A builder of wafer deposition chambers needs to swing a light shutter, or index a source, inside the vacuum. It wants a vacuum rotary drive actuator: one unit, bolted to a chamber port, that turns a shaft inside and carries its own servo amplifier. The chamber is also pumped and gauged through this port. A failed shaft passage must not flood the chamber at once, because a spoilt batch costs more than the drive. This is a premium product, though its price is still compared.

The maker is a small vacuum-equipment firm with machining, grinding, sheet-metal work and clean welding. Its suppliers offer castings, forgings, mouldings, extrusions, heat treatment, plating, circuit boards and catalogue drive parts.

| Subject | Target or limit |
|---|---|
| Output | endless both ways; 2.7 N·m rated, 8 N·m peak, 450°/s |
| Payload | 1 kg on the shaft's end |
| Positioning | steps of 0.01° or finer; finds zero within one turn |
| Supply | 24 V DC, 72 W continuous |
| Shaft passage | holds 2 bar; helium test in place through a 1/4 inch metal-gasket fitting |
| Chamber port | 88 mm opening in a flat face; three M5 threads on a 153 mm circle at 0°, 90° and 210° |
| Pump line | ISO 2861 DN25 clamp flange, leaning 24° from the drive's radius |
| Gauge | 22 mm spigot, two M3 screws 38 mm apart; blanked at delivery |
| Arm | clamps on a plain 9.5 mm shaft over 9 mm; shaft ends 90 to 115 mm inside the port face |
| Room outside | 400 mm behind the port face, 130 mm from the axis, without leads |
| Mass | 8 kg at most |
| Surroundings | clean room, 15 to 35 °C, no bake-out |
| Volume | 200 a year |

# The design

## What the arm asks of the shaft

At 450°/s the shaft turns at 75 rpm. With 2.7 N·m that is 2.7 × 7.85 = 21 W, so power is no problem. Torque in a small space is. The payload weighs 9.8 N, and rated torque holds it level out to 2.7 / 9.8 = 0.28 m from the axis. Every joint from gear to arm must carry 8 N·m.

## Motor and gear stay outside the chamber

A motor in the vacuum would have to lose its heat by radiation and conduction, and its windings would outgas. I put motor, gear and main bearings outside the chamber, on one line with the shaft.

A direct drive has no gear to wear. But 2.7 N·m is 27 times what a 36 × 12 mm frameless motor gives (0.1 N·m, 95 g). At the same force per rotor area it needs about 27 × 95 g = 2.6 kg of motor, a third of the allowed mass. A planetary gear is light, but its backlash shows at the arm. I choose a size 10 cup-type strain wave gear, 80 to 1, of under 50 g.

The motor then turns at 75 × 80 = 6,000 rpm. At an assumed 70% efficiency, rated output needs 2.7 / (80 × 0.7) = 0.048 N·m of its 0.1. The amplifier's limit of 4.5 A gives 0.15 N·m, or 0.15 × 56 = 8.4 N·m before seal drag. The gear therefore sets the rating. A gear better than 70% would pass more, so the current limit must be trimmed on a torque test to guard it.

A 1,000-line encoder on the rotor gives 1,000 × 4 × 80 = 320,000 counts a turn, or 0.0011°. A magnet on the output passes a Hall switch once a turn, and the next encoder index is zero.

## Crossing the wall without rubbing

A lip seal on the output is cheap, but it wears and sheds particles beside the wafers. A magnetic coupling through a closed wall has no leak path, but it is springy and slips if overloaded. I use a magnetic fluid seal: four ring magnets and five poles hold eight fluid rings on a smooth 10 mm land, with a radial gap of 0.075 mm. Like faces of the magnets meet at each middle pole, so all eight tips carry flux.

With fluid of 30 kA/m and an estimated 1.7 T at the tips, the ideal limit is 8 × 30,000 × 1.7 = 4.1 bar. Warm and off centre I expect about 2.8 bar, still to be tested.

The second barrier is the gear room behind the seal. A lip seal on the motor shaft and O-rings at the adapter and round the motor screws close it. The gas port pumps it to a rough vacuum, which takes the air's load off the fluid, or fills it with helium for the leak test.

## Keeping the shaft off the poles

Two 7001 angular contact bearings stand back to back on the air side. Alone, they would leave 240 mm of shaft overhanging. About 50 N sideways at the tip would then bend the 10 mm land through the 0.075 mm gap at the front pole. A hand can do that.

So a fixed 40 mm tube runs forward from the housing and carries a 6000 bearing near the tip. The payload loads that bearing with 9.8 × 247 / 212 = 11 N; the weight of shaft and cap brings it to about 16 N. The price is one bearing with vacuum grease inside the chamber. A turning cap covers it, 0.6 mm from the tube's end.

## Carrying 8 N·m past a filled seal

Nothing may be hammered or pressed once the fluid is in. The seal shaft ends in a 9 mm spigot, thinner than the land, so it passes the poles untouched. The output shaft's slit head clamps it with two M4 screws. I estimate a grip of 11 N·m at the loosest fit; a key in the slit clocks it.

At the other end two 3 mm dowels key the gear's cup. Without any friction each takes 8 / 0.0125 = 640 N, or 91 MPa in shear. The output shaft's thinnest loaded section, the 9.5 mm tip, sees 16 × 8,000 / (π × 9.5³) = 48 MPa, under half of what annealed 304 bears in shear. The seal shaft's 9 mm end loses 1.8 mm to its keyway; counted as a 7.2 mm round, it sees 109 MPa, which even annealed 420 bears.

## One block for pumping, gauge and mounting

A hollow block joins drive, pump line, gauge port and chamber. Its 88 mm cavity leaves 24 mm round the tube for pumping, and 8 mm at the pad that carries the gauge port's plug. I mill it from 6061 aluminium, at an estimated 2.2 kg; in stainless steel it would weigh about three times that and break the mass limit. A casting would need tooling for 200 a year, and pores can leak.

The housing's tapped holes stop 3.5 mm short of the cavity, so none of them opens into the vacuum. The pump port is a short tube and a DN25 flange, each mitred 12°, which together give the 24° lean. A screw plug on a bonded seal closes the gauge port until it is used. Without bake-out, fluoroelastomer O-rings serve between the block and housing, side port and chamber.

## The amplifier beside the motor

Lengthwise behind the motor, a 124 mm amplifier would bring the length outside to 446 mm. It sits on the motor instead, on one half of a two-part aluminium clamp that also covers the encoder. Four M3 screws in two rows hold it down. A hard pull at its connector edge, 200 N by estimate, tips it about the far edge of the clamp's flat, 70.5 mm away. One row, 6.2 mm from that edge, would put 200 × 70.5 / 6.2 / 2 = 1,140 N on each screw, and the amplifier could be prised up. The second row, at 34.8 mm, brings this down to 200 × 70.5 / 34.8 / 2 = 203 N. The base and lid are cut and bent aluminium sheet. Motor lead and feedback ribbon leave through the cover's rear and split and plug in at the amplifier's edge. Ties inside the grommets take any pull on the black leads. No cable crosses the turning joint.

## Making two hundred a year

This volume pays for no moulds or dies. Most round pieces are turned from bar, and the shafts' bearing seats and the seal land are ground. Housing, tube and output shaft are 304. The poles are magnetic 430, and housing, spacers and retainer non-magnetic, so that flux goes to the shaft. Bearings, gear, motor, encoder, magnets and fittings are bought.

## Assembly and service

1. Weld the gas stub and side port, and leak-test them.
2. Slide in the seal shaft with its bearings; stack poles and magnets and dose the fluid; close with disc spring and retainer.
3. Clamp on the output shaft; fit tube, nose bearing and cap.
4. Fit the gear's ring and cup from the rear, then the finished motor with the wave generator on its shaft.
5. Bolt on the block, then clamp on cover and amplifier.

For seal service the cap and nose bearing slide off and the tube unscrews.

## Check against the brief

- Output: the motor gives rated torque and speed, with 0.048 of its 0.1 N·m. Such gears are usually rated at about 2,000 rpm, so the gear's supplier must still confirm 2.7 N·m at 6,000 rpm. Peak torque to be tested: the current limit leaves only 0.4 N·m for seal drag, and the clamp's grip is an estimate.
- Endless rotation: met; there is no stop.
- Payload: met; about 16 N at the nose bearing with the axis level. A payload centred 0.28 m out and turning at full speed adds 1 × 7.85² × 0.28 × 247 / 212 = 20 N, 36 N in all, which is little beside a 6000 bearing's static rating of about 1,960 N.
- Positioning: met at the encoder; steps of 0.0011°, and zero within one turn. To wait for the next encoder index would take, from the worst start, one turn and up to 360 / 80 = 4.5° more. So the amplifier's program reckons that index from the last one passed, 4,000 counts earlier; zero is then known when the switch closes, within the turn. A start so close to the switch that no index has passed runs on to the next one, at most 4.5° from the start. There is no encoder on the output, so gear wind-up goes unseen; steps of 0.01° at the loaded arm have to be measured.
- Supply: met at rated output, with 24 × 1.8 + 12 × 0.2 = 46 W of the 72 W. Peaks can draw 24 × 4.5 = 108 W; the buyer must say whether the supply bears that.
- Shaft passage at 2 bar: to be tested.
- Helium test: the fitting is there; how fast helium gets past the sealed main bearings to the fluid is to be tested.
- Flooding: the guard works only while the gear room is pumped; to be tested. A roughing line must stay on the gas port, with a vacuum switch that bars a batch until the room is pumped; both add to the price. The port is delivered blanked, so a tee and the switch lie in the box, chosen to stay within 130 mm of the axis. The switch closes below 10 mbar, a hundredth of the air's load, and the chamber's control must read it. The buyer has yet to be asked for the line and that input.
- Chamber port, pump line, gauge and arm: met; three M5 clearance holes on the 153 mm circle, a DN25 flange at 24°, and a 22 mm bore with M3 threads 38 mm apart. The shaft ends 101.5 mm inside, with 10 mm of plain tip for the arm's 9 mm.
- Room outside: met without the brake, 345.5 of 400 mm long and 117 of 130 mm from the axis.
- Mass: not shown yet; 7 kg estimated; the tee and vacuum switch add about 0.3 kg. That leaves 0.7 kg for the brake and its longer shaft, to be weighed once chosen.
- Surroundings: seals suit them; motor temperature and particles from the nose bearing to be tested.
- Volume: the chosen processes need no moulds or dies; machine hours for 200 are to be worked out.
- Price: not costed; this and a comparison must come before release.

One need is missed. Without a brake, an unbalanced arm can drop when power fails. It could strike a hand in the open chamber, so the rotor shaft must get a spring-closed brake of at least 2 × 2.7 / 80 = 0.068 N·m, twice the rated load, so that it also stops an arm already falling. It may take up to 400 - 345.5 = 54.5 mm more length. Still to be worked out are its seat behind the encoder on a longer rotor shaft, the motor lead's way past it, and an output on the amplifier's board that releases it.

## A falling arm

The model that follows doesn't have the brake, and that holds up the release. Nor does it have the tee and vacuum switch, which go loose in the box.

design.py (build123d, millimetres) builds the pieces and their assembly, and ends with product, the parts list, where each made piece names the folder of its shop programs. Its other words: bodies: what moves as one, the first standing still; joins: how the copies of a body hold; joints: a tree, each at 0 in the pose drawn; couples: gears, screws, belts and cables; cables: drawn only; order: each copy with the way it comes from, and how far; show: about six seconds of the product at work; stands: false if it is held, hung or bolted down; mounted: what a wall, door or bench holds; part_of: the larger machine; in_place: wound, tied or threaded where it sits; yearly: how many are made in a year; spec: the ratings, loads, sizes and flows of such a product; drives: what moves each axis; tools: tool points with their payload; unit: two parts of one bought reducer or screw; tolerances: datums, sizes and fits that matter, by piece. Part 1 of 3:

FILE: design.py
"""Vacuum rotary drive actuator.

A brushless motor turns an 80 to 1 strain wave gear, whose cup turns the output shaft through a magnetic fluid seal.
The unit is bolted to a pump-out block and carries its servo amplifier on a clamp round the motor.
"""
import math

from build123d import *


# Stations (_AT) run along the axis from the block's rear face toward the tip. Angles round the axis count from the
# amplifier's connector edge; its lid is at 90. Turned outlines list (diameter, z) or (diameter, z, chamfer), z rising.

# ---- Pose and fits
ROLL, AXIS_HEIGHT = 51.5, 67.8
SLIP = 0.03  # play of a pilot in its bore
TIGHT = 0.005  # a k5 seat over its bearing's bore
SNUG = 0.01  # a ground g6 seat under its bore
PITCH = {2: 0.4, 2.5: 0.45, 3: 0.5, 4: 0.7, 6: 1}
CLEAR = {2.5: 2.9, 3: 3.4, 4: 4.5, 6: 6.6}
FINE_PITCH = 1  # of the locknut, retainer and tube threads
HEAD_KNURL = 30  # flutes on the head of an M6 screw
SIX = [60 * k for k in range(6)]

# ---- Block
BLOCK_LONG, BLOCK_SQUARE, BLOCK_SLANT, BLOCK_CORNER = 86, 60.3, 62, 6
BLOCK_TURN = 30  # its own x axis against the unit's
PORT_FACE, OPEN_FACE = 120, 180  # the faces with the side port and the open port
BLOCK_FACES = [(0, BLOCK_SQUARE), (PORT_FACE - 90, BLOCK_SLANT), (PORT_FACE, BLOCK_SLANT), (OPEN_FACE, BLOCK_SQUARE), (270, BLOCK_SQUARE)]
BOSS_D, BOSS_TOP, SEAT_D, SEAT_TOP, BOSS_EDGE = 114, 92, 107, 95.5, 0.5
CAVITY_D, BLOCK_WALL = 88, 19
BOLT_D, BOLT_R, BOLT_ANGLES = 5.5, 76.5, (PORT_FACE - 45, 225, 315)
BLOCK_THREAD, BLOCK_PLAY = 15.5, 0.15  # depth of the tapped holes, and play of the housing's pilot
BOSS_RING, FLANGE_RING, PORT_RING = (93, 3), (44, 2), (26, 2)  # O-rings, bore and cord
BOSS_GROOVE = (BOSS_RING[0] + 1, BOSS_RING[1])  # stretches its ring, which then stays in while the unit is offered up
GROOVE = {1.5: (2, 1.15), 2: (2.7, 1.5), 3: (4, 2.3)}  # width and depth for each cord
# The open port takes a gauge's spigot with an O-ring, and two M3 screws hold its plate. Until one is fitted, a plug in the port's floor keeps the vacuum
OPEN_AT, OPEN_OFFSET, OPEN_MOUTH, OPEN_SCREWS = 22, -6, 33, 38
OPEN_DEEP, OPEN_THREAD, PAD_FACE, PAD_TOP, PAD_CORNER = 21, 8, 28, 36, 10  # a pad in the cavity carries the plug's thread
BLANK_D, BLANK_PITCH, BLANK_LONG, BLANK_COLLAR, BLANK_KEY, BLANK_HOLE = 12, 1.5, 12, (17, 3), (6, 7), 17  # DIN 908 M12 x 1.5
BLANK_SEAL = (18, 12.7, 1.5)
BLANK_SPOT_D, BLANK_SPOT = 18.5, 1  # a spot face centres the bonded seal
PORT_BORE, PORT_DEEP = 22, 32

# ---- Side port
PORT_AT, PORT_OFFSET = 30.5, 4
PLATE_LONG, PLATE_WIDE, PLATE_THICK, PLATE_SOCKET = 59, 38, 9.5, 3
PORT_SCREWS, PORT_SCREW, PORT_WASHER, PORT_LOCK_WASHER = (46, 26), 22, (12, 6.4, 1.6), (9.9, 6.1, 1.6)
PORT_TUBE_D, PORT_TUBE_WALL, PORT_TUBE_LONG, PORT_MITRE = 25.4, 1.7, 16, 12  # tube and flange are each mitred so, and meet in an elbow of twice that
PORT_SOCKET_D = 25.5
KF_D, KF_RIM, KF_TAPER, KF_RECESS_D, KF_RECESS, KF_LONG = 40, 3, 15, 26.2, 2.5, 27  # ISO 2861 DN25 clamp flange
KF_BORE = PORT_TUBE_D - 2 * PORT_TUBE_WALL
KF_TOE = 3  # of stub beyond the middle of the mitre, before that is cut
KF_CONE = (KF_D - PORT_TUBE_D) / 2 * math.tan(math.radians(KF_TAPER))
KF_SEAM_AT, KF_SEAM = KF_LONG - KF_RIM - KF_CONE - 3.5, (25.1, 0.5)  # the fine line round the stub
PORT_FLANGE_OUTSIDE = [(PORT_TUBE_D, -KF_TOE), (PORT_TUBE_D, KF_LONG - KF_RIM - KF_CONE), (KF_D, KF_LONG - KF_RIM), (KF_D, KF_LONG, 0.3)]
PORT_FLANGE_BORE = [(KF_BORE, -KF_TOE), (KF_BORE, KF_LONG - KF_RECESS), (KF_RECESS_D, KF_LONG - KF_RECESS), (KF_RECESS_D, KF_LONG, 0.3)]

# ---- Bearings: bore, outside, width, outside of the inner ring
MAIN, NOSE, FRONT, REAR = (12, 28, 8, 17.1), (10, 26, 8, 15.1), (8, 19, 6, 11.5), (6, 19, 6, 10.2)

# ---- Strain wave gear, size 10
RATIO, GEAR_AT = 80, -103
GEAR_D, GEAR_WIDE, GEAR_CIRCLE, GEAR_PITCH_D = 38, 5, 32.5, 25.4
CUP_LONG, CUP_WALL, CUP_BOSS_D, CUP_BOSS, CUP_BORE, CUP_CIRCLE = 15.5, 0.3, 17.5, 2.2, 7, 12.5
CAM_HUB_D, CAM_LONG, CAM_BORE, CAM_SCREW_Z, CAM_BALLS = 12.5, 8.6, 5, 6.8, 23
# The set's Oldham hub lets the cam float 0.2 each way, so that it centres itself in the cup whatever the motor's pilots add up to.
CAM_FLOAT, CAM_PLAY, CAM_WEB, CAM_SLEEVE_D, CROSS_D, CROSS_THICK, CROSS_TONGUE = 0.2, 0.1, 2.6, 6.6, 14, 1.5, (2.5, 1)
CROSS_Z = CAM_WEB + CAM_PLAY
CAM_FLANGE_Z = CROSS_Z + CROSS_THICK + CAM_PLAY
CUP_AT = GEAR_AT + CUP_LONG
CUP_WASHER, CUP_WASHER_BORE = 1.52, 5
CUP_SCREW_ANGLES, DOWEL_ANGLES = (60, 120, 240, 300), (0, 180)
DOWEL_D, DOWEL_LONG, DOWEL_PROUD, DOWEL_HOLE = 3, 8, 2, 7  # two dowels key the cup to the seal shaft
SMALL_SCREW, SPLINE_SCREW = 8, 10  # M2.5 cap screws: the ring gear's are the longer
SMALL_THREAD = 6.6  # depth of their tapped holes

# ---- Magnetic fluid seal and main bearings
# The angular contact pair stands back to back. Its two spacers are ground to one length, so the locknut seats on solid steel at 8 N m and the pair keeps its own light preload.
MAIN_AT, SPACER_LONG, SPACER_BORE, INNER_SPACER_D, INNER_SPACER_BORE = -61, 6, 23, 16.5, 12.05
MAIN_FRONT = MAIN_AT + 2 * MAIN[2] + SPACER_LONG
LAND_D, POLE_GAP, FLUID_WEDGE = 10, 0.075, 0.8
POLE_D, POLE_BORE, POLE_TIP, POLE_NOTCH_D = MAIN[1] - SLIP, LAND_D + 2 * POLE_GAP, 0.5, 13
END_POLE, END_POLE_MOUTH, MID_POLE = 5, 17, 4
# The magnets alternate: like faces meet at each middle pole, which drives the flux across all eight tips. The bore centres each pole, and each has its own O-ring.
MAGNET_D, MAGNET_BORE, MAGNET_THICK, MAGNETS = 27.5, 14, 3, 4
POLE_RING = (25, 1.5)
POLES_AT = MAIN_FRONT + SPACER_LONG
MAGNETS_AT = [POLES_AT + END_POLE + k * (MAGNET_THICK + MID_POLE) for k in range(MAGNETS)]
POLES_END = MAGNETS_AT[-1] + MAGNET_THICK + END_POLE
# A disc spring, 1.6 high when free, presses poles and outer rings on the housing's shoulder with 540 N, warm or cold; the retainer is locked by its flange on the nose, at 20 N m.
SPRING_D, SPRING_BORE, SPRING_THICK, SPRING_FITTED, SPRING_SEAT = 25, 12.2, 0.7, 1, (25.4, 0.5)
RETAINER_AT = POLES_END - SPRING_SEAT[1] + SPRING_FITTED
RETAINER_D, RETAINER_NOSE, RETAINER_BORE, RETAINER_FLANGE, RETAINER_NECK, RETAINER_SLOT = 30, 3, 11, (33, 3), (28.4, 2), (3.5, 4)
LOCKNUT_D, LOCKNUT_FACE, LOCKNUT_WIDE, LOCKNUT_SLOT = 22, 17, 4, (3, 2)  # KM1
SPACER_OUTSIDE = [(POLE_D, 0, 0.3), (POLE_D, SPACER_LONG, 0.3)]
SPACER_INSIDE = [(SPACER_BORE, 0, 0.3), (SPACER_BORE, SPACER_LONG, 0.3)]
INNER_SPACER_OUTSIDE = [(INNER_SPACER_D, 0, 0.3), (INNER_SPACER_D, SPACER_LONG, 0.3)]
INNER_SPACER_INSIDE = [(INNER_SPACER_BORE, 0, 0.3), (INNER_SPACER_BORE, SPACER_LONG, 0.3)]
END_POLE_OUTSIDE = [(POLE_D, 0, 0.2), (POLE_D, END_POLE, 0.3)]
END_POLE_INSIDE = [(POLE_BORE, 0), (POLE_BORE, POLE_TIP), (END_POLE_MOUTH, END_POLE - 1), (END_POLE_MOUTH, END_POLE - SPRING_SEAT[1]), (SPRING_SEAT[0], END_POLE - SPRING_SEAT[1]), (SPRING_SEAT[0], END_POLE)]
MID_POLE_OUTSIDE = [(POLE_D, 0, 0.3), (POLE_D, MID_POLE, 0.3)]
MID_POLE_INSIDE = [(POLE_BORE, 0), (POLE_BORE, POLE_TIP), (POLE_NOTCH_D, (MID_POLE - POLE_TIP) / 2), (POLE_NOTCH_D, (MID_POLE + POLE_TIP) / 2), (POLE_BORE, MID_POLE - POLE_TIP), (POLE_BORE, MID_POLE)]

# ---- Housing
HOUSING_REAR, LARGE_D, SMALL_D, TAPER_AT = -119, 53.5, 46, (-60.5, -55)
FLANGE_D, FLANGE_THICK, FLANGE_CIRCLE, FLANGE_SCREW = 69.85, 12.7, 58.7, 25  # 2.75 inch vacuum flange pattern
RING_LINES, RING_LINE_D, RING_LINE_DEEP = (-112.9, -110.3), 2, 0.35
PILOT_D, PILOT_END, SPIGOT_D, SPIGOT_END, NOSE_THREAD, NOSE_END, NOSE_RELIEF = 41, 3, 37, 7, 36, 16, (34.4, 2)
ADAPTER_BORE, ADAPTER_CIRCLE, CUP_ROOM_D, GEAR_PILOT, SHOULDER = 40, 47, 27.5, 4, 6
RETAINER_RELIEF = (30.4, RETAINER_NOSE)
RETAINER_END, RETAINER_CORE, RING_LEAD_IN = NOSE_END - 1, 28.9, 1.5
HOUSING_OUTSIDE = [(LARGE_D, HOUSING_REAR, 0.3), (LARGE_D, TAPER_AT[0]), (SMALL_D, TAPER_AT[1]), (SMALL_D, -FLANGE_THICK), (FLANGE_D, -FLANGE_THICK, 0.5), (FLANGE_D, 0, 0.5),
                   (PILOT_D - BLOCK_PLAY, 0), (PILOT_D - BLOCK_PLAY, PILOT_END, 0.3), (SPIGOT_D - SLIP, PILOT_END), (SPIGOT_D - SLIP, SPIGOT_END - 0.5), (NOSE_THREAD, SPIGOT_END), (NOSE_THREAD, NOSE_END, 0.7)]
GEAR_BORE = [(ADAPTER_BORE + 1, HOUSING_REAR), (ADAPTER_BORE, HOUSING_REAR + 1.2), (ADAPTER_BORE, GEAR_AT - GEAR_PILOT), (GEAR_D, GEAR_AT - GEAR_PILOT, 0.4), (GEAR_D, GEAR_AT),
             (CUP_ROOM_D, GEAR_AT, 0.3), (CUP_ROOM_D, MAIN_AT - SHOULDER), (SPACER_BORE, MAIN_AT - SHOULDER)]
SEAL_BORE = [(SPACER_BORE, MAIN_AT), (MAIN[1], MAIN_AT), (MAIN[1], RETAINER_AT - RING_LEAD_IN), (RETAINER_CORE, RETAINER_AT), (RETAINER_D, RETAINER_AT), (RETAINER_D, RETAINER_END),
             (RETAINER_RELIEF[0], RETAINER_END + 0.2), (RETAINER_RELIEF[0], NOSE_END, 0.3)]
RETAINER_GRIP = NOSE_END - RETAINER_AT
RETAINER_LONG = RETAINER_GRIP + RETAINER_FLANGE[1]
RETAINER_OUTSIDE = [(MAIN[1] - 1, 0, 0.3), (MAIN[1] - 1, RETAINER_NOSE), (RETAINER_D, RETAINER_NOSE, 0.7), (RETAINER_D, RETAINER_GRIP), (RETAINER_FLANGE[0], RETAINER_GRIP), (RETAINER_FLANGE[0], RETAINER_LONG, 0.4)]
RETAINER_INSIDE = [(RETAINER_BORE, 0, 0.3), (RETAINER_BORE, RETAINER_LONG, 0.3)]

# ---- Home switch
# A magnet in the seal shaft's flange gives 6 mT at a Hall switch in the housing's wall, once a turn; the encoder's next index after it is the output's zero.
HOME_AT, HOME_ANGLE, HOME_MAGNET, HOME_SEAT, HOME_PLAY = -83, 330, (6, 3), 7.6, 0.1
HOME_R, HOME_D, HOME_LONG, HOME_END, HOME_LEAD_D, HOME_GROOVE = 23.4, 4, 41, HOME_AT + 2, 1.4, 5  # its sleeve reaches through the adapter, and keeps the lead off the metal
HOME_X, HOME_Y = HOME_R * math.cos(math.radians(HOME_ANGLE)), HOME_R * math.sin(math.radians(HOME_ANGLE))

# ---- Gas port: a 1/4 inch metal gasket face seal with a 9/16-18 thread; heights are from the axis
# It is a pumping and test port, delivered blanked, and no purge inlet. A rough vacuum in the gear room takes the air's load off the fluid seal and guards the chamber
# if that fails; helium in it, at the room's pressure, proves the seal. The lip seal faces the motor: it holds that vacuum, and lifts to let any overpressure out
GAS_AT, GAS_ANGLE, GAS_SEAT, GAS_BORE, GAS_TUBE_D = -84, 180, 25, 4.5, 6.35
COLLAR_SEAT_D, COLLAR_D, COLLAR_FOOT, COLLAR_BLEND, COLLAR_BORE = 12, 11.9, 1.4, 2.3, 6.5
GLAND_BODY_D, GLAND_BODY, GLAND_HEAD_D, GLAND_HEAD, GLAND_TOP, GASKET = 8.9, 36.3, 12.3, 41.5, 45, 0.8
GAS_THREAD_D, GAS_PITCH = 14.29, 25.4 / 18
GAS_NUT_AT, GAS_NUT_LONG, GAS_NUT_FLATS, GAS_NUT_ROUND, GAS_NUT_VENT = 37.2, 20.5, 19.05, 3.6, 1.5
GAS_PLUG_LONG, GAS_PLUG_THREAD, GAS_PLUG_FLATS, GAS_PLUG_HEAD = 23.2, (1, 11.5), 15.9, 7.7

# ---- Shafts, tube and cap
SHAFT_FLANGE_D, SHAFT_FLANGE, SHAFT_BODY_D = 18, 9, 16.5
# The output shaft's slit head clamps the seal shaft's end, which is thinner than the land and passes the poles untouched. The fit is H7/h5, and two M4 screws close it without play; a key in the slit clocks it.
OUTPUT_AT, OUTPUT_D, HEAD_D, HEAD_LONG, SOCKET_D, SOCKET_DEEP = 22, 19, 25.4, 28, 9, 23
JAW_LONG, SLIT, JAW_SCREW, JAW_SCREW_R, JAW_SCREW_Z, JAW_SEAT = 20, 3.2, 12, 8.2, (5, 15), 4.5
KEY_WIDE, KEY_LONG, KEY_DEEP, KEY_AT = 3, 16, 1.8, OUTPUT_AT + JAW_LONG / 2  # DIN 6885
LAND_END, LAND_LEAD_IN, SEAL_SHAFT_END = POLES_END - 2, 2, OUTPUT_AT + SOCKET_DEEP
LOCK_RELIEF, LOCK_RELIEF_AT, LOCK_THREAD_END = (10.4, 2), MAIN_FRONT - 1.5, MAIN_FRONT + 5
SEAL_SHAFT_OUTSIDE = [(CUP_BORE - 0.02, CUP_AT - 2, 0.3), (CUP_BORE - 0.02, CUP_AT), (SHAFT_FLANGE_D, CUP_AT, 0.3), (SHAFT_FLANGE_D, CUP_AT + SHAFT_FLANGE), (SHAFT_BODY_D, CUP_AT + SHAFT_FLANGE + 2),
                      (SHAFT_BODY_D, MAIN_AT, 0.3), (MAIN[0] + TIGHT, MAIN_AT), (MAIN[0] + TIGHT, LOCK_RELIEF_AT + 1), (MAIN[0], LOCK_RELIEF_AT + 1), (MAIN[0], LOCK_THREAD_END, 0.7),
                      (LAND_D, LOCK_THREAD_END), (LAND_D, LAND_END), (SOCKET_D, LAND_END + LAND_LEAD_IN), (SOCKET_D, SEAL_SHAFT_END, 0.6)]
NOSE_AT, NOSE_SHOULDER = 158, (14, 4)
TIP_D, TIP_END, TIP_GROOVE_AT, TIP_GROOVE = 9.5, 197, 195, (9, 0.6)  # the chamber's arm clamps on this plain tip
CAP_AT, CAP_LONG, CAP_HUB_D, CAP_SCREW_Z, CAP_SCREW, CAP_FLAT = 170, 15, 14.5, 7.5, 10, (4.5, 9)  # hub
OUTPUT_OUTSIDE = [(d, z - OUTPUT_AT, *edge) for d, z, *edge in [
    (HEAD_D, OUTPUT_AT, 0.5), (HEAD_D, OUTPUT_AT + HEAD_LONG, 1), (OUTPUT_D, OUTPUT_AT + HEAD_LONG), (OUTPUT_D, NOSE_AT - NOSE_SHOULDER[1], 1), (NOSE_SHOULDER[0], NOSE_AT - NOSE_SHOULDER[1]), (NOSE_SHOULDER[0], NOSE_AT, 0.3),
    (NOSE[0] - SNUG, NOSE_AT), (NOSE[0] - SNUG, NOSE_AT + NOSE[2] - 0.5), (NOSE[0] - SLIP, NOSE_AT + NOSE[2]), (NOSE[0] - SLIP, CAP_AT + CAP_LONG - 0.6), (TIP_D, CAP_AT + CAP_LONG), (TIP_D, TIP_END, 0.7)]]
OUTPUT_SOCKET = [(SOCKET_D, 0, 0.5), (SOCKET_D, SOCKET_DEEP)]
TUBE_D, TUBE_BORE, TUBE_END, TUBE_SEAM = 40, 34.925, 169.4, 0.9
CARRIER_AT, CARRIER_LONG, CARRIER_D, CARRIER_BORE, NOSE_FLOAT = 140, 28, 36, 21, 1
TUBE_SCREW_AT, TUBE_SCREW_ANGLES = 146, (60, 240)
TUBE_VENT_D = 4  # two holes inside the block vent the tube to the side port, and take a pin spanner
SUNK_D, SUNK_LONG, SUNK_DOWN = 5.5, 6, 0.2  # ISO 7046 M3 head and length, and how far it lies under a round face
TUBE_LONG, TUBE_THREAD, TUBE_RELIEF = TUBE_END - PILOT_END, (SPIGOT_END - PILOT_END, NOSE_END - PILOT_END), (36.4, 2.5)
TUBE_OUTSIDE = [(TUBE_D, 0, 0.3), (TUBE_D, TUBE_LONG, TUBE_SEAM)]
TUBE_ROOT_BORE = [(SPIGOT_D, 0, 0.4), (SPIGOT_D, TUBE_THREAD[0] + 0.5), (NOSE_THREAD, TUBE_THREAD[0] + 0.5), (NOSE_THREAD, TUBE_THREAD[1] + 1), (TUBE_BORE, TUBE_THREAD[1] + 1)]
TUBE_NOSE_BORE = [(TUBE_BORE, CARRIER_AT - PILOT_END), (CARRIER_D, CARRIER_AT - PILOT_END), (CARRIER_D, TUBE_LONG, 0.4)]
CARRIER_OUTSIDE = [(CARRIER_D - SLIP, 0, 0.3), (CARRIER_D - SLIP, CARRIER_LONG, 0.3)]
CARRIER_INSIDE = [(CARRIER_BORE, 0, 0.3), (CARRIER_BORE, NOSE_AT - NOSE_FLOAT - CARRIER_AT), (NOSE[1], NOSE_AT - NOSE_FLOAT - CARRIER_AT), (NOSE[1], CARRIER_LONG, 0.5)]
CAP_HUB = CAP_AT - NOSE_AT - NOSE[2]
CAP_OUTSIDE = [(CAP_HUB_D, -CAP_HUB, 0.3), (CAP_HUB_D, 0), (TUBE_D, 0, TUBE_SEAM), (TUBE_D, CAP_LONG, 0.6)]
CAP_INSIDE = [(NOSE[0], -CAP_HUB, 0.4), (NOSE[0], CAP_LONG, 0.3)]

# ---- Motor adapter and motor
ADAPTER_RIM, ADAPTER_PILOT, ADAPTER_RING, ADAPTER_RING_Z = 3, 6, (37, 1.5), 2.2
LIP_SEAL = (7, 16, 7)
SCREW_RING, SCREW_RING_ROOM = (3, 1), (5.2, 0.75)  # an O-ring round each motor screw, whose hole would pass the gear room's seals by
MOTOR_CIRCLE, MOTOR_SCREW_ANGLES, SMALL_HEAD_D, SMALL_GRIP = 28, (0, 90, 180, 270), 5, 3
ADAPTER_OUTSIDE = [(LARGE_D, -ADAPTER_RIM, 0.3), (LARGE_D, 0, 0.3), (ADAPTER_BORE - SLIP, 0), (ADAPTER_BORE - SLIP, ADAPTER_PILOT, 0.5)]
ADAPTER_INSIDE = [(LIP_SEAL[1], -ADAPTER_RIM, 0.3), (LIP_SEAL[1], ADAPTER_PILOT, 0.5)]
MOTOR_AT, MOTOR_D, MOTOR_LONG, MOTOR_PILOT, MOTOR_WALL, MOTOR_FRONT, MOTOR_HOLE = HOUSING_REAR - ADAPTER_RIM, 41, 67, 2, 4, 22, 9  # the long seat guides the front bearing before the magnets reach the stator
STATOR_AT, STATOR_D, STATOR_BORE, STACK, STATOR_SLOTS = -150, 36, 22, 12, 12
WINDING, WINDING_D, WINDING_BORE, WINDING_ROOM = 3.6, 32, 24.6, 34
AIR_GAP, ROTOR_BORE, ROTOR_LONG, ROTOR_POLES = 0.4, 14, 16, 8
LEAD_R, LEAD_D, LEAD_LONG, LEAD_ANGLES, HALL_BOARD = 14, 1.2, 4, (165, 180, 195), 1.2
MOTOR_BORE = STATOR_D + 0.05  # room for the bond
FRONT_RELIEF = (17, 0.7)
MOTOR_OUTSIDE = [(MOTOR_D, -MOTOR_LONG, 0.3), (MOTOR_D, 0, 0.3), (LIP_SEAL[1] - 0.02, 0), (LIP_SEAL[1] - 0.02, MOTOR_PILOT, 0.3)]
MOTOR_INSIDE = [(MOTOR_BORE, -MOTOR_LONG, 0.5), (MOTOR_BORE, STATOR_AT - MOTOR_AT), (WINDING_ROOM, STATOR_AT - MOTOR_AT), (WINDING_ROOM, -MOTOR_FRONT), (FRONT[1], -MOTOR_FRONT, 0.5), (FRONT[1], -MOTOR_WALL),
                (FRONT_RELIEF[0], -MOTOR_WALL), (FRONT_RELIEF[0], FRONT_RELIEF[1] - MOTOR_WALL), (MOTOR_HOLE, FRONT_RELIEF[1] - MOTOR_WALL), (MOTOR_HOLE, MOTOR_PILOT)]
SHIELD_AT, SHIELD_SPIGOT, SHIELD_COLLAR, SHIELD_D, SHIELD_HOLE, SHIELD_THREAD = MOTOR_AT - MOTOR_LONG, 8, 1.5, 40.6, 12, 6
# Two nested wave washers, each 1.9 high when free, press with 50 N; the wave generator's thrust is 16 N at peak torque.
WAVE_D, WAVE_BORE, WAVE_THICK, WAVE_HIGH, SHIM = 18.6, 15.3, 0.25, 1, (18.9, 13, 0.2)
SHIELD_BACK, SHIELD_FLOOR = -SHIELD_COLLAR - SHIELD_SPIGOT, SHIELD_SPIGOT - REAR[2] - WAVE_HIGH - WAVE_THICK - SHIM[2]
SHIELD_SCREW_ANGLES, SHIELD_SCREW_Z = (90, 270), (SHIELD_SPIGOT / 2, -SHIELD_COLLAR - SHIELD_SPIGOT / 2)
WIRE_HOLE_D, WIRE_HOLE_R, WIRE_HOLE_ANGLES = 5, 13.6, (180, 300)
SHIELD_OUTSIDE = [(MOTOR_BORE - SLIP, SHIELD_BACK, 0.4), (MOTOR_BORE - SLIP, -SHIELD_COLLAR), (SHIELD_D, -SHIELD_COLLAR), (SHIELD_D, 0), (MOTOR_BORE - SLIP, 0), (MOTOR_BORE - SLIP, SHIELD_SPIGOT, 0.4)]
SHIELD_INSIDE = [(SHIELD_HOLE, SHIELD_BACK), (SHIELD_HOLE, SHIELD_FLOOR), (REAR[1], SHIELD_FLOOR), (REAR[1], SHIELD_SPIGOT, 0.4)]
FRONT_AT, REAR_AT = MOTOR_AT - MOTOR_WALL - FRONT[2], SHIELD_AT + SHIELD_SPIGOT - REAR[2]
ENCODER_AT, ENCODER_LONG, READER_R, READER_SPAN, READER_SCREW_R, READER_SCREW_ANGLES = SHIELD_AT + SHIELD_BACK, 14, (8, 17.6), 84, 14.5, (-27, 27)
DISC_Z, DISC_D, DISC_THICK, DISC_HUB_D, DISC_HUB, DISC_SCREW_Z = 4, 22, 0.6, 11, 7, 4.5
ROTOR_AT, ROTOR_COLLAR, ROTOR_NECKS, ROTOR_FLAT = STATOR_AT + (ROTOR_LONG - STACK) / 2, (17, 3), (11, 9), (2.2, 3.5)
ROTOR_END, CAM_END = ENCODER_AT - DISC_Z - DISC_HUB - 0.5, GEAR_AT - 0.3
ROTOR_OUTSIDE = [(d, z - ROTOR_AT, *edge) for d, z, *edge in [
    (CAM_BORE - 0.02, ROTOR_END, 0.3), (CAM_BORE - 0.02, ENCODER_AT - DISC_Z), (REAR[0] - 0.2, ENCODER_AT - DISC_Z), (REAR[0] - 0.2, REAR_AT - 0.5), (REAR[0] + TIGHT, REAR_AT), (REAR[0] + TIGHT, REAR_AT + REAR[2]),
    (ROTOR_NECKS[1], REAR_AT + REAR[2], 0.2), (ROTOR_NECKS[1], ROTOR_AT - ROTOR_LONG), (ROTOR_BORE - SLIP, ROTOR_AT - ROTOR_LONG, 0.5), (ROTOR_BORE - SLIP, ROTOR_AT),
    (ROTOR_COLLAR[0], ROTOR_AT), (ROTOR_COLLAR[0], ROTOR_AT + ROTOR_COLLAR[1], 0.5), (ROTOR_NECKS[0], ROTOR_AT + ROTOR_COLLAR[1]), (ROTOR_NECKS[0], FRONT_AT, 0.2),
    (FRONT[0] + TIGHT, FRONT_AT), (FRONT[0] + TIGHT, FRONT_AT + FRONT[2] + 1, 0.3), (LIP_SEAL[0], FRONT_AT + FRONT[2] + 1), (LIP_SEAL[0], GEAR_AT - CAM_LONG, 0.3),
    (CAM_BORE - 0.02, GEAR_AT - CAM_LONG), (CAM_BORE - 0.02, CAM_END, 0.3)]]
CAM_THREAD, ROTOR_FLATS_AT = 8.5, (GEAR_AT - CAM_SCREW_Z - ROTOR_AT, ENCODER_AT - DISC_Z - DISC_SCREW_Z - ROTOR_AT)
HOOD_AT, HOOD_LONG, HOOD_END, HOOD_SLOT, GROMMET_R = SHIELD_AT - SHIELD_COLLAR, 36, 1.5, (2.5, 25), 12
HOOD_OUTSIDE = [(SHIELD_D, -HOOD_LONG, 0.5), (SHIELD_D, 0)]
HOOD_INSIDE = [(MOTOR_BORE, HOOD_END - HOOD_LONG), (MOTOR_BORE, 0, 0.4)]
MOTOR_GROMMET, SUPPLY_GROMMET = (6, 4, 1.5, 9, 1.5), (6, 3.5, 2.7, 9, 1.5)  # hole, bore, panel, flange, flange thickness

# ---- Motor cover and amplifier saddle: the halves of a clamp
COVER_D, COVER_REAR, COVER_LONG, CLAMP_GAP = 76, -250, 125, 3
COVER_ROOM_D, COVER_ROOM = 60, 58
CLAMP_SPREAD, CLAMP_SCREW_Z, CLAMP_SCREW, CLAMP_HEAD_D, CLAMP_SEAT, CLAMP_THREAD = 57.6, (64.8, 115.6), 25, 8, 16, 10
SADDLE_FLAT, MOUNT_THREAD = 32, 7  # the flat reaches 6 beyond the amplifier's screws
CLAMP_OUTSIDE = [(COVER_D, 0, 0.4), (COVER_D, COVER_LONG, 0.4)]
CLAMP_INSIDE = [(COVER_ROOM_D, 0, 0.4), (COVER_ROOM_D, COVER_ROOM), (MOTOR_D, COVER_ROOM), (MOTOR_D, COVER_LONG, 0.4)]

# ---- Amplifier, in its own frame: x along the axis, y toward the connectors, z up from the underside
AMP_AT, AMP_LONG, AMP_BACK, AMP_FRONT, AMP_HIGH = -188, 124, -34, 50, 24
BASE_THICK, BASE_BEND, LID_THICK, LID_BEND = 2.66, 2.7, 0.91, 1
MOUNT_X, SLOT_Y, SLOT_WIDE = 58, (-14.3, 14.3), 4.3  # two rows, so that a pull at the connectors can't prise it up
LID_LONG, LID_BACK, LID_SKIRT, LID_LIP, LID_NICK, LID_RELIEF = 107, -31.1, 3, 4.5, 3, 1.2
TAB_X, TAB_WIDE, TAB_PLAY = 21, 20, 0.2
FOOT_Y, FOOT_WIDE, FOOT_END, FOOT_SCREW_X = -6.2, 8.6, 61, 58
LID_WASHER = (5.1, 2.6, 0.6)  # under the screw's head
WINDOW_Y, WINDOW_Z, LAMP, LAMP_D = (-22.5, 0), (10.5, 17.5), (46.5, 7.3), 3
STANDOFFS, STANDOFF_D, STANDOFF_HIGH = [(-47, 21), (-8, 37), (45, 35), (-47, -21.5), (29, -21.5)], 4.2, 18
BOARD_LONG, BOARD_BACK, BOARD_FRONT, BOARD_THICK, BOARD_HOLE = 104, -28.5, 48, 1.6, 3.2
POWER_X, POWER_PITCH, POWER_POLES, POWER_Y, POWER_HIGH, POWER_PIN_Z = -37, 5.08, 6, (43.5, 55.5), 8.6, 3.9
SIGNAL_PITCH, SIGNAL_Y, SIGNAL_PIN_Z, SIGNAL_PIN_END, SIGNAL_PIN = 2.54, (44.8, 48), 2.5, 55.5, 0.7
IO_X, IO_POLES, FEEDBACK_X, FEEDBACK_POLES = -12.3, 7, 9.8, 10
NETWORK_X, NETWORK_WIDE, NETWORK_Y, NETWORK_HIGH = (30.3, 44.7), 14, (44, 54.2), 6.8
NETWORK_MOUTH, NETWORK_KEY = (10.8, 5.4), (2.4, 4)  # for a keyed two-row crimp socket of 2.54 pitch, 10.2 x 5.08
STOP_PLUG_END, FEEDBACK_PLUG_END = 56, 61
PLUG_BODY, PLUG_NOSE, LOOSE_PITCH = 10, 8.3, 3.81
MOTOR_PLUG_SIZE = (4, POWER_PITCH, PLUG_BODY, PLUG_NOSE, 15, 5.5, POWER_HIGH - 2)  # poles, pitch, depths of body and nose, height, height above its pins, the nose's height
LOOSE_PLUG_SIZE = (2, LOOSE_PITCH, PLUG_BODY, 7, 12.5, 4.8, 4)
SUPPLY_HOLE, SUPPLY_SOCKET, SUPPLY_PITCH, SUPPLY_LEGS, SUPPLY_LEG_HOLE = (-17, 32), (-38, 32), 3.96, 4, 1.7

# ---- Leads
LEAD_JACKET, CORE_D, RIBBON_D, RIBBON_PITCH, RIBBON_WIRES, MARKER_D = 3.2, 1.3, 1.1, 1.27, 10, 5
TIE_WIDE, TIE_THICK, TIE_HEAD, TIE_AT = 2.5, 1, (5, 3.6, 4.7), 4  # a tie on each jacket, so far inside its wall, takes a pull to the grommet
MOTOR_MARKER = ((-31, 67.5, 1), (-11, 59.5, 1))  # in the amplifier's frame
SUPPLY_MARKER = ((-277, -90, 4), (-249, -107, 2.6))
LOOSE_PLUG, LOOSE_PLUG_TURN = (-187.5, -124), -28

LOW = (Align.CENTER, Align.CENTER, Align.MIN)
HIGH = (Align.CENTER, Align.CENTER, Align.MAX)


def polar(r, angle):
    return r * math.cos(math.radians(angle)), r * math.sin(math.radians(angle))


def radial(angle, r, z, offset=0):
    """A plane that faces outward at that angle, r from the axis; its x runs along the axis."""
    out, across = Vector(*polar(1, angle)), Vector(*polar(1, angle + 90))
    return Plane(out * r + across * offset + Vector(0, 0, z), x_dir=(0, 0, 1), z_dir=out)


def chamfered(corners):
    """For each corner of a closed turned outline, its one or two points (diameter, z)."""
    spots = [Vector(d / 2, z) for d, z, *_ in corners]
    points = []
    for k, (here, corner) in enumerate(zip(spots, corners)):
        beside = (spots[k - 1], spots[(k + 1) % len(spots)])
        ends = [here + (other - here).normalized() * corner[2] for other in beside] if len(corner) > 2 else [here]
        points.append([(2 * end.X, end.Y) for end in ends])
    return points


def closed(outside, bore=()):
    """The corners all round a half section; a blind or missing bore closes on the axis."""
    bore = list(bore) or [(0, outside[0][1]), (0, outside[-1][1])]
    before = [(0, outside[0][1]), (0, bore[0][1])] if bore[0][1] > outside[0][1] else []
    after = [(0, bore[-1][1]), (0, outside[-1][1])] if bore[-1][1] < outside[-1][1] else []
    return list(outside) + (before + bore + after)[::-1]


def half_section(outside, bore=()):
    with BuildSketch(Plane.XZ) as section:
        Polygon(*[(d / 2, z) for pair in chamfered(closed(outside, bore)) for d, z in pair], align=None)
    return section.sketch


def band(d0, d1, z, wide):
    """The half section of a plain ring or groove."""
    return half_section([(max(d0, d1), z), (max(d0, d1), z + wide)], [(min(d0, d1), z), (min(d0, d1), z + wide)])


def face_groove(plane, ring):
    with BuildSketch(plane) as groove:
        Circle(ring[0] / 2 + GROOVE[ring[1]][0])
        Circle(ring[0] / 2, mode=Mode.SUBTRACT)
    return groove.sketch


def block_outline():
    with BuildSketch() as outline:
        Circle(2 * BLOCK_SQUARE)
        for angle, distance in BLOCK_FACES:
            with Locations(Location(polar(distance, angle), angle)):
                Rectangle(2 * BLOCK_SQUARE, 4 * BLOCK_SQUARE, align=(Align.MIN, Align.CENTER), mode=Mode.SUBTRACT)
        fillet(outline.vertices(), BLOCK_CORNER)
    return outline.sketch


def cavity_floor():
    """The cavity below the top of the pad."""
    with BuildSketch(Plane.XY.offset(BLOCK_WALL)) as floor:
        Circle(CAVITY_D / 2)
        split(bisect_by=Plane.YZ.offset(-PAD_FACE))
        fillet(floor.vertices().group_by(Axis.X)[0], PAD_CORNER)
    return floor.sketch


def bend_section(plane, corners, thick, radius, outer, inner):
    """A section of bent sheet; outer and inner number the corners that are rounded."""
    with BuildSketch(plane) as section:
        Polygon(*corners, align=None)
        for numbers, r in ((outer, radius + thick), (inner, radius)):
            fillet([section.vertices().sort_by_distance((*corners[k], 0))[0] for k in numbers], r)
    return section.sketch


PORT_PLANE = radial(PORT_FACE, BLOCK_SLANT, PORT_AT, PORT_OFFSET)
OPEN_PLANE = radial(OPEN_FACE, BLOCK_SQUARE, OPEN_AT, OPEN_OFFSET)


# ======== Made pieces

def make_block():
    with BuildPart() as block:
        extrude(block_outline(), amount=BLOCK_LONG)
        Cylinder(BOSS_D / 2, BOSS_TOP, align=LOW)
        Cylinder(SEAT_D / 2, SEAT_TOP, align=LOW)
        chamfer([edges.sort_by(SortBy.RADIUS)[-1] for edges in block.edges().filter_by(GeomType.CIRCLE).group_by(Axis.Z)[-2:]], BOSS_EDGE)
        with Locations((0, 0, SEAT_TOP)):
            CounterBoreHole(PILOT_D / 2, CAVITY_D / 2, SEAT_TOP - PAD_TOP)
        extrude(cavity_floor(), amount=PAD_TOP - BLOCK_WALL, mode=Mode.SUBTRACT)
        chamfer(block.edges().group_by(Axis.Z)[0].filter_by(GeomType.CIRCLE).filter_by(lambda e: abs(e.radius - PILOT_D / 2) < 0.01), 0.3)
        for plane, ring in ((Plane.XY.offset(SEAT_TOP), BOSS_GROOVE), (Plane.YX, FLANGE_RING), (PORT_PLANE, PORT_RING)):
            extrude(face_groove(plane, ring), amount=-GROOVE[ring[1]][1], mode=Mode.SUBTRACT)
        with Locations(*[polar(BOLT_R, angle) for angle in BOLT_ANGLES]):
            Hole(BOLT_D / 2)
        with PolarLocations(FLANGE_CIRCLE / 2, 6, -BLOCK_TURN):
            Cylinder(6 / 2, BLOCK_THREAD, align=LOW, mode=Mode.SUBTRACT)
        with Locations(PORT_PLANE):
            Cylinder(PORT_BORE / 2, PORT_DEEP, align=HIGH, mode=Mode.SUBTRACT)
            with GridLocations(*PORT_SCREWS, 2, 2):
                Cylinder(6 / 2, BLOCK_THREAD, align=HIGH, mode=Mode.SUBTRACT)
        with Locations(OPEN_PLANE):
            CounterSinkHole(PORT_BORE / 2, OPEN_MOUTH / 2, OPEN_DEEP, 90)
            Cylinder(BLANK_SPOT_D / 2, OPEN_DEEP + BLANK_SPOT, align=HIGH, mode=Mode.SUBTRACT)
            Cylinder(BLANK_D / 2, OPEN_DEEP + BLANK_HOLE, align=HIGH, mode=Mode.SUBTRACT)
            with GridLocations(0, OPEN_SCREWS, 1, 2):
                Cylinder(3 / 2, OPEN_THREAD, align=HIGH, mode=Mode.SUBTRACT)
    return block.part


def make_port_plate():
    with BuildPart() as plate:
        Box(PLATE_LONG, PLATE_WIDE, PLATE_THICK, align=LOW)
        with Locations((0, 0, PLATE_THICK)):
            CounterBoreHole(PORT_BORE / 2, PORT_SOCKET_D / 2, PLATE_SOCKET)
            with GridLocations(*PORT_SCREWS, 2, 2):
                Hole(CLEAR[6] / 2)
    return plate.part


def make_port_tube():
    with BuildPart() as tube:
        revolve(band(KF_BORE, PORT_TUBE_D, 0, 2 * PORT_TUBE_LONG), axis=Axis.Z)
        split(bisect_by=Plane(Location((0, 0, PORT_TUBE_LONG), (PORT_MITRE, 0, 0))), keep=Keep.BOTTOM)
    return tube.part


def make_port_flange():
    with BuildPart() as flange:
        revolve(half_section(PORT_FLANGE_OUTSIDE, PORT_FLANGE_BORE), axis=Axis.Z)
        revolve(band(KF_SEAM[0], KF_D, KF_SEAM_AT, KF_SEAM[1]), axis=Axis.Z, mode=Mode.SUBTRACT)
        split(bisect_by=Plane(Rot(-PORT_MITRE, 0, 0)))
    return flange.part


def make_housing():
    with BuildPart() as housing:
        revolve(half_section(HOUSING_OUTSIDE, GEAR_BORE + SEAL_BORE), axis=Axis.Z)
        revolve(band(NOSE_RELIEF[0], SPIGOT_D, SPIGOT_END, NOSE_RELIEF[1]), axis=Axis.Z, mode=Mode.SUBTRACT)
        revolve(band(MAIN[1], RETAINER_RELIEF[0], RETAINER_AT, RETAINER_RELIEF[1]), axis=Axis.Z, mode=Mode.SUBTRACT)
        with Locations(*[(0, 0, z) for z in RING_LINES]):
            Torus((LARGE_D + RING_LINE_D) / 2 - RING_LINE_DEEP, RING_LINE_D / 2, mode=Mode.SUBTRACT)
        with PolarLocations(FLANGE_CIRCLE / 2, 6):
            Cylinder(CLEAR[6] / 2, FLANGE_THICK, align=HIGH, mode=Mode.SUBTRACT)
        for z, circle in ((HOUSING_REAR, ADAPTER_CIRCLE), (GEAR_AT, GEAR_CIRCLE)):
            with Locations((0, 0, z)):
                with PolarLocations(circle / 2, 6):
                    Cylinder(2.5 / 2, SMALL_THREAD, align=LOW, mode=Mode.SUBTRACT)
        with Locations((HOME_X, HOME_Y, HOUSING_REAR)):
            Cylinder((HOME_D + HOME_PLAY) / 2, HOME_END - HOUSING_REAR, align=LOW, mode=Mode.SUBTRACT)
        with Locations(radial(GAS_ANGLE, GAS_SEAT, GAS_AT)):
            Cylinder(COLLAR_SEAT_D / 2, GAS_SEAT, align=LOW, mode=Mode.SUBTRACT)
            Cylinder(GAS_BORE / 2, GAS_SEAT, align=HIGH, mode=Mode.SUBTRACT)
    return housing.part


def make_stub_collar():
    with BuildPart() as collar:
        revolve(band(COLLAR_BORE, COLLAR_D, 0, COLLAR_FOOT + COLLAR_BLEND), axis=Axis.Z)
        with Locations((0, 0, COLLAR_FOOT + COLLAR_BLEND)):
            Torus(COLLAR_D / 2, COLLAR_BLEND, mode=Mode.SUBTRACT)
    return collar.part


def make_seal_shaft():
    with BuildPart() as shaft:
        revolve(half_section(SEAL_SHAFT_OUTSIDE), axis=Axis.Z)
        revolve(band(LOCK_RELIEF[0], SHAFT_BODY_D, LOCK_RELIEF_AT, LOCK_RELIEF[1]), axis=Axis.Z, mode=Mode.SUBTRACT)
        with Locations(*[(*polar(CUP_CIRCLE / 2, angle), CUP_AT) for angle in CUP_SCREW_ANGLES]):
            Cylinder(2.5 / 2, SMALL_THREAD, align=LOW, mode=Mode.SUBTRACT)
        with Locations(*[(*polar(CUP_CIRCLE / 2, angle), CUP_AT) for angle in DOWEL_ANGLES]):
            Cylinder(DOWEL_D / 2, DOWEL_HOLE, align=LOW, mode=Mode.SUBTRACT)
        with Locations(radial(HOME_ANGLE, HOME_SEAT, HOME_AT)):
            Cylinder((HOME_MAGNET[0] + HOME_PLAY) / 2, SHAFT_FLANGE_D, align=LOW, mode=Mode.SUBTRACT)
        with BuildSketch(radial(0, SOCKET_D / 2, KEY_AT)):
            SlotOverall(KEY_LONG, KEY_WIDE)
        extrude(amount=-KEY_DEEP, mode=Mode.SUBTRACT)
    return shaft.part


def make_bearing_spacer():
    with BuildPart() as spacer:
        revolve(half_section(SPACER_OUTSIDE, SPACER_INSIDE), axis=Axis.Z)
    return spacer.part


def make_inner_spacer():
    with BuildPart() as spacer:
        revolve(half_section(INNER_SPACER_OUTSIDE, INNER_SPACER_INSIDE), axis=Axis.Z)
    return spacer.part


def make_end_pole():
    wide, deep = GROOVE[POLE_RING[1]]
    with BuildPart() as pole:
        revolve(half_section(END_POLE_OUTSIDE, END_POLE_INSIDE), axis=Axis.Z)
        revolve(band(MAIN[1] - 2 * deep, MAIN[1], (END_POLE - wide) / 2, wide), axis=Axis.Z, mode=Mode.SUBTRACT)
    return pole.part


def make_middle_pole():
    wide, deep = GROOVE[POLE_RING[1]]
    with BuildPart() as pole:
        revolve(half_section(MID_POLE_OUTSIDE, MID_POLE_INSIDE), axis=Axis.Z)
        revolve(band(MAIN[1] - 2 * deep, MAIN[1], (MID_POLE - wide) / 2, wide), axis=Axis.Z, mode=Mode.SUBTRACT)
    return pole.part


def make_seal_retainer():
    with BuildPart() as retainer:
        revolve(half_section(RETAINER_OUTSIDE, RETAINER_INSIDE), axis=Axis.Z)
        revolve(band(RETAINER_NECK[0], RETAINER_D + 1, RETAINER_GRIP - RETAINER_NECK[1], RETAINER_NECK[1]), axis=Axis.Z, mode=Mode.SUBTRACT)
        with Locations((0, 0, RETAINER_LONG)):  # slots for a peg spanner, which also vent the thread
            Box(2 * RETAINER_D, *RETAINER_SLOT, align=HIGH, mode=Mode.SUBTRACT)
    return retainer.part


def make_output_shaft():
    with BuildPart() as shaft:
        revolve(half_section(OUTPUT_OUTSIDE, OUTPUT_SOCKET), axis=Axis.Z)
        revolve(band(TIP_GROOVE[0], TIP_D, TIP_GROOVE_AT - OUTPUT_AT, TIP_GROOVE[1]), axis=Axis.Z, mode=Mode.SUBTRACT)
        with Locations(*[(JAW_SCREW_R, 0, z) for z in JAW_SCREW_Z]):
            Cylinder(4 / 2, HEAD_D, rotation=(90, 0, 0), mode=Mode.SUBTRACT)
        with Locations(*[radial(90, HEAD_D / 2, z, -JAW_SCREW_R) for z in JAW_SCREW_Z]):
            CounterBoreHole(CLEAR[4] / 2, CLAMP_HEAD_D / 2, HEAD_D / 2 - JAW_SEAT, HEAD_D / 2)
        Box(HEAD_D, SLIT, JAW_LONG, align=(Align.MIN, Align.CENTER, Align.MIN), mode=Mode.SUBTRACT)
        with Locations((0, 0, JAW_LONG)):  # frees the jaws, and vents the socket
            Box(HEAD_D, 2 * HEAD_D, SLIT, align=(Align.MIN, Align.CENTER, Align.MIN), mode=Mode.SUBTRACT)
        with Locations(radial(0, CAP_FLAT[0], CAP_AT + CAP_SCREW_Z - OUTPUT_AT)):
            Box(CAP_FLAT[1], OUTPUT_D, OUTPUT_D, align=LOW, mode=Mode.SUBTRACT)
    return shaft.part


def make_output_tube():
    with BuildPart() as tube:
        revolve(half_section(TUBE_OUTSIDE, TUBE_ROOT_BORE + TUBE_NOSE_BORE), axis=Axis.Z)
        revolve(band(TUBE_BORE, TUBE_RELIEF[0], TUBE_THREAD[1] + 1, TUBE_RELIEF[1]), axis=Axis.Z, mode=Mode.SUBTRACT)
        with Locations(*[radial(angle, TUBE_D / 2, TUBE_SCREW_AT - PILOT_END) for angle in TUBE_SCREW_ANGLES]):
            CounterSinkHole(CLEAR[3] / 2, SUNK_D / 2 + SUNK_DOWN, TUBE_D / 4, 90)
        with Locations(radial(TUBE_SCREW_ANGLES[0], 0, PORT_AT - PILOT_END)):
            Hole(TUBE_VENT_D / 2)
    return tube.part


def make_nose_carrier():
    with BuildPart() as carrier:
        revolve(half_section(CARRIER_OUTSIDE, CARRIER_INSIDE), axis=Axis.Z)
        with Locations(radial(90, 0, TUBE_SCREW_AT - CARRIER_AT)):
            Hole(3 / 2)
    return carrier.part


def make_end_cap():
    with BuildPart() as cap:
        revolve(half_section(CAP_OUTSIDE, CAP_INSIDE), axis=Axis.Z)
        with Locations(radial(0, TUBE_D / 2, CAP_SCREW_Z)):
            CounterBoreHole(4 / 2, CLEAR[4] / 2, TUBE_D / 2 - CAP_FLAT[0] - CAP_SCREW, TUBE_D / 2)
    return cap.part


def make_cup_washer():
    with BuildPart() as washer:
        Cylinder(CUP_BOSS_D / 2, CUP_WASHER, align=LOW)
        Hole(CUP_WASHER_BORE / 2)
        with Locations(*[polar(CUP_CIRCLE / 2, angle) for angle in CUP_SCREW_ANGLES]):  # it is whole over the dowels, and keeps them in
            Hole(CLEAR[2.5] / 2)
    return washer.part

def make_motor_adapter():
    wide, deep = GROOVE[ADAPTER_RING[1]]
    with BuildPart() as adapter:
        revolve(half_section(ADAPTER_OUTSIDE, ADAPTER_INSIDE), axis=Axis.Z)
        revolve(band(ADAPTER_BORE - 2 * deep, ADAPTER_BORE, ADAPTER_RING_Z, wide), axis=Axis.Z, mode=Mode.SUBTRACT)
        with PolarLocations(ADAPTER_CIRCLE / 2, 6):
            Hole(CLEAR[2.5] / 2)
        with Locations((HOME_X, HOME_Y)):
            Hole(CLEAR[4] / 2)
        with Locations(*[(*polar(MOTOR_CIRCLE / 2, angle), ADAPTER_PILOT) for angle in MOTOR_SCREW_ANGLES]):
            CounterBoreHole(CLEAR[2.5] / 2, SMALL_HEAD_D / 2, ADAPTER_PILOT + ADAPTER_RIM - SMALL_GRIP)
    return adapter.part


def make_motor_housing():
    with BuildPart() as housing:
        revolve(half_section(MOTOR_OUTSIDE, MOTOR_INSIDE), axis=Axis.Z)
        with Locations(*[polar(MOTOR_CIRCLE / 2, angle) for angle in MOTOR_SCREW_ANGLES]):
            Cylinder(2.5 / 2, SMALL_THREAD, align=HIGH, mode=Mode.SUBTRACT)
            Cylinder(SCREW_RING_ROOM[0] / 2, SCREW_RING_ROOM[1], align=HIGH, mode=Mode.SUBTRACT)
        with Locations(*[radial(angle, MOTOR_D / 2, SHIELD_SCREW_Z[0] - MOTOR_LONG) for angle in SHIELD_SCREW_ANGLES]):
            CounterSinkHole(CLEAR[3] / 2, SUNK_D / 2 + (MOTOR_D - SHIELD_D) / 2 + SUNK_DOWN, MOTOR_D / 4, 90)
    return housing.part


def make_rotor_shaft():
    with BuildPart() as shaft:
        revolve(half_section(ROTOR_OUTSIDE), axis=Axis.Z)
        with Locations((0, 0, CAM_END - ROTOR_AT)):
            Cylinder(2.5 / 2, CAM_THREAD, align=HIGH, mode=Mode.SUBTRACT)
        with Locations(*[radial(90, ROTOR_FLAT[0], z) for z in ROTOR_FLATS_AT]):  # flats for the set screws
            Box(ROTOR_FLAT[1], CAM_BORE, CAM_BORE, align=LOW, mode=Mode.SUBTRACT)
    return shaft.part


def make_end_shield():
    with BuildPart() as shield:
        revolve(half_section(SHIELD_OUTSIDE, SHIELD_INSIDE), axis=Axis.Z)
        with Locations(*[polar(WIRE_HOLE_R, angle) for angle in WIRE_HOLE_ANGLES]):
            Hole(WIRE_HOLE_D / 2)
        with Locations(*[(*polar(READER_SCREW_R, angle), SHIELD_BACK) for angle in READER_SCREW_ANGLES]):
            Cylinder(2.5 / 2, SMALL_THREAD, align=LOW, mode=Mode.SUBTRACT)
        with Locations(*[radial(angle, MOTOR_BORE / 2, z) for angle in SHIELD_SCREW_ANGLES for z in SHIELD_SCREW_Z]):
            Cylinder(3 / 2, SHIELD_THREAD, align=HIGH, mode=Mode.SUBTRACT)
    return shield.part


def make_encoder_cap():
    with BuildPart() as cap:
        revolve(half_section(HOOD_OUTSIDE, HOOD_INSIDE), axis=Axis.Z)
        with Locations((-GROMMET_R, 0, -HOOD_LONG)):
            Hole(MOTOR_GROMMET[0] / 2)
        with Locations(*[radial(angle, SHIELD_D / 2, SHIELD_SCREW_Z[1] + SHIELD_COLLAR) for angle in SHIELD_SCREW_ANGLES]):
            CounterSinkHole(CLEAR[3] / 2, SUNK_D / 2 + SUNK_DOWN, SHIELD_D / 4, 90)
        with BuildSketch(radial(0, 0, 0)):  # the way of the ribbon and the home switch's lead
            SlotOverall(2 * HOOD_SLOT[1], HOOD_SLOT[0])
        extrude(amount=SHIELD_D, mode=Mode.SUBTRACT)
    return cap.part


CLAMP_SCREWS = [(side * CLAMP_SPREAD / 2, z) for z in CLAMP_SCREW_Z for side in (-1, 1)]
MOUNT_Z = [AMP_AT + side * MOUNT_X - COVER_REAR for side in (-1, 1)]


def make_motor_cover():
    with BuildPart() as cover:
        revolve(half_section(CLAMP_OUTSIDE, CLAMP_INSIDE), axis=Axis.Z)
        split(bisect_by=Plane.XZ.offset(CLAMP_GAP / 2))
        with Locations(*[radial(270, COVER_D / 2, z, x) for x, z in CLAMP_SCREWS]):
            CounterBoreHole(CLEAR[4] / 2, CLAMP_HEAD_D / 2, COVER_D / 2 - CLAMP_SEAT)
        with Locations((HOME_X, HOME_Y - HOME_LEAD_D, COVER_ROOM)):  # groove for the home switch's lead
            Box(HOME_GROOVE, COVER_D, COVER_LONG, align=(Align.CENTER, Align.MIN, Align.MIN), mode=Mode.SUBTRACT)
    return cover.part


def make_amplifier_saddle():
    with BuildPart() as saddle:
        revolve(half_section(CLAMP_OUTSIDE, CLAMP_INSIDE), axis=Axis.Z)
        split(bisect_by=Plane.ZX.offset(CLAMP_GAP / 2))
        split(bisect_by=Plane.ZX.offset(SADDLE_FLAT), keep=Keep.BOTTOM)
        with Locations(*[radial(90, CLAMP_GAP / 2, z, x) for x, z in CLAMP_SCREWS]):
            Cylinder(4 / 2, CLAMP_THREAD, align=LOW, mode=Mode.SUBTRACT)
        with Locations(*[radial(90, SADDLE_FLAT, MOUNT_Z[0], -y) for y in SLOT_Y]):  # through into the cable room
            Cylinder(3 / 2, 2 * MOUNT_THREAD, align=HIGH, mode=Mode.SUBTRACT)
        with Locations(*[radial(90, SADDLE_FLAT, MOUNT_Z[1], -y) for y in SLOT_Y]):
            Cylinder(3 / 2, MOUNT_THREAD, align=HIGH, mode=Mode.SUBTRACT)
    return saddle.part


def make_amplifier_base():
    inside = AMP_BACK + BASE_THICK
    corners = [(AMP_FRONT, 0), (AMP_FRONT, BASE_THICK), (inside, BASE_THICK), (inside, AMP_HIGH), (AMP_BACK, AMP_HIGH), (AMP_BACK, 0)]
    with BuildPart() as base:
        extrude(bend_section(Plane.YZ, corners, BASE_THICK, BASE_BEND, [5], [2]), amount=AMP_LONG / 2, both=True)
        with BuildSketch():
            with Locations(*[(side * AMP_LONG / 2, y) for side in (-1, 1) for y in SLOT_Y]):
                SlotCenterToCenter(AMP_LONG - 2 * MOUNT_X, SLOT_WIDE)
            with Locations(*STANDOFFS):
                Circle(STANDOFF_D / 2)
            with Locations((-FOOT_SCREW_X, FOOT_Y), (FOOT_SCREW_X, FOOT_Y)):
                Circle(2.5 / 2)
            with Locations(SUPPLY_HOLE):
                Circle(SUPPLY_GROMMET[0] / 2)
        extrude(amount=BASE_THICK, mode=Mode.SUBTRACT)
        with Locations((-TAB_X, AMP_BACK, AMP_HIGH), (TAB_X, AMP_BACK, AMP_HIGH)):  # notches for the lid's tabs
            Box(TAB_WIDE + 2 * TAB_PLAY, 4 * BASE_THICK, LID_THICK + TAB_PLAY, align=HIGH, mode=Mode.SUBTRACT)
    return base.part


def make_amplifier_lid():
    x, t, top, round_ = LID_LONG / 2, LID_THICK, AMP_HIGH, LID_BEND + LID_THICK
    front = AMP_FRONT - round_ - LID_RELIEF  # where the end walls stop
    walls = [(x, LID_SKIRT), (x, top), (-x, top), (-x, LID_SKIRT), (t - x, LID_SKIRT), (t - x, top - t), (x - t, top - t), (x - t, LID_SKIRT)]
    lip = [(front, top), (front, top - t), (AMP_FRONT - t, top - t), (AMP_FRONT - t, top - LID_LIP), (AMP_FRONT, top - LID_LIP), (AMP_FRONT, top)]
    knee = BASE_THICK + round_ + LID_RELIEF
    foot = [(x - t, knee), (x - t, BASE_THICK), (FOOT_END, BASE_THICK), (FOOT_END, BASE_THICK + t), (x, BASE_THICK + t), (x, knee)]
    with BuildPart() as lid:
        extrude(bend_section(Plane.XZ.offset(-front), walls, t, LID_BEND, [1, 2], [5, 6]), amount=front - LID_BACK, dir=(0, -1, 0))
        extrude(bend_section(Plane.YZ, lip, t, LID_BEND, [5], [2]), amount=x - round_ - LID_RELIEF, both=True)
        with Locations((-TAB_X, LID_BACK, top), (TAB_X, LID_BACK, top)):
            Box(TAB_WIDE, LID_BACK - AMP_BACK, t, align=(Align.CENTER, Align.MAX, Align.MAX))
        with BuildSketch(Plane.YZ):  # room for the base's bend, and reliefs beside the feet
            with Locations(Location((LID_BACK, LID_SKIRT), 45)):
                Rectangle(LID_NICK * math.sqrt(2), LID_NICK * math.sqrt(2))
            with Locations((FOOT_Y, 0)):
                Rectangle(FOOT_WIDE + 2 * LID_RELIEF, 2 * knee)
        extrude(amount=LID_LONG, both=True, mode=Mode.SUBTRACT)
        for side in (-1, 1):
            extrude(bend_section(Plane.XZ.offset(-FOOT_Y), [(side * u, v) for u, v in foot], t, LID_BEND, [1], [4]), amount=FOOT_WIDE / 2, both=True)
        with Locations((-FOOT_SCREW_X, FOOT_Y), (FOOT_SCREW_X, FOOT_Y)):
            Hole(CLEAR[2.5] / 2)
        with Locations(LAMP):
            Hole(LAMP_D / 2)
        with Locations((x, sum(WINDOW_Y) / 2, sum(WINDOW_Z) / 2)):  # reaches the setting switches
            Box(4 * t, WINDOW_Y[1] - WINDOW_Y[0], WINDOW_Z[1] - WINDOW_Z[0], mode=Mode.SUBTRACT)
    return lid.part
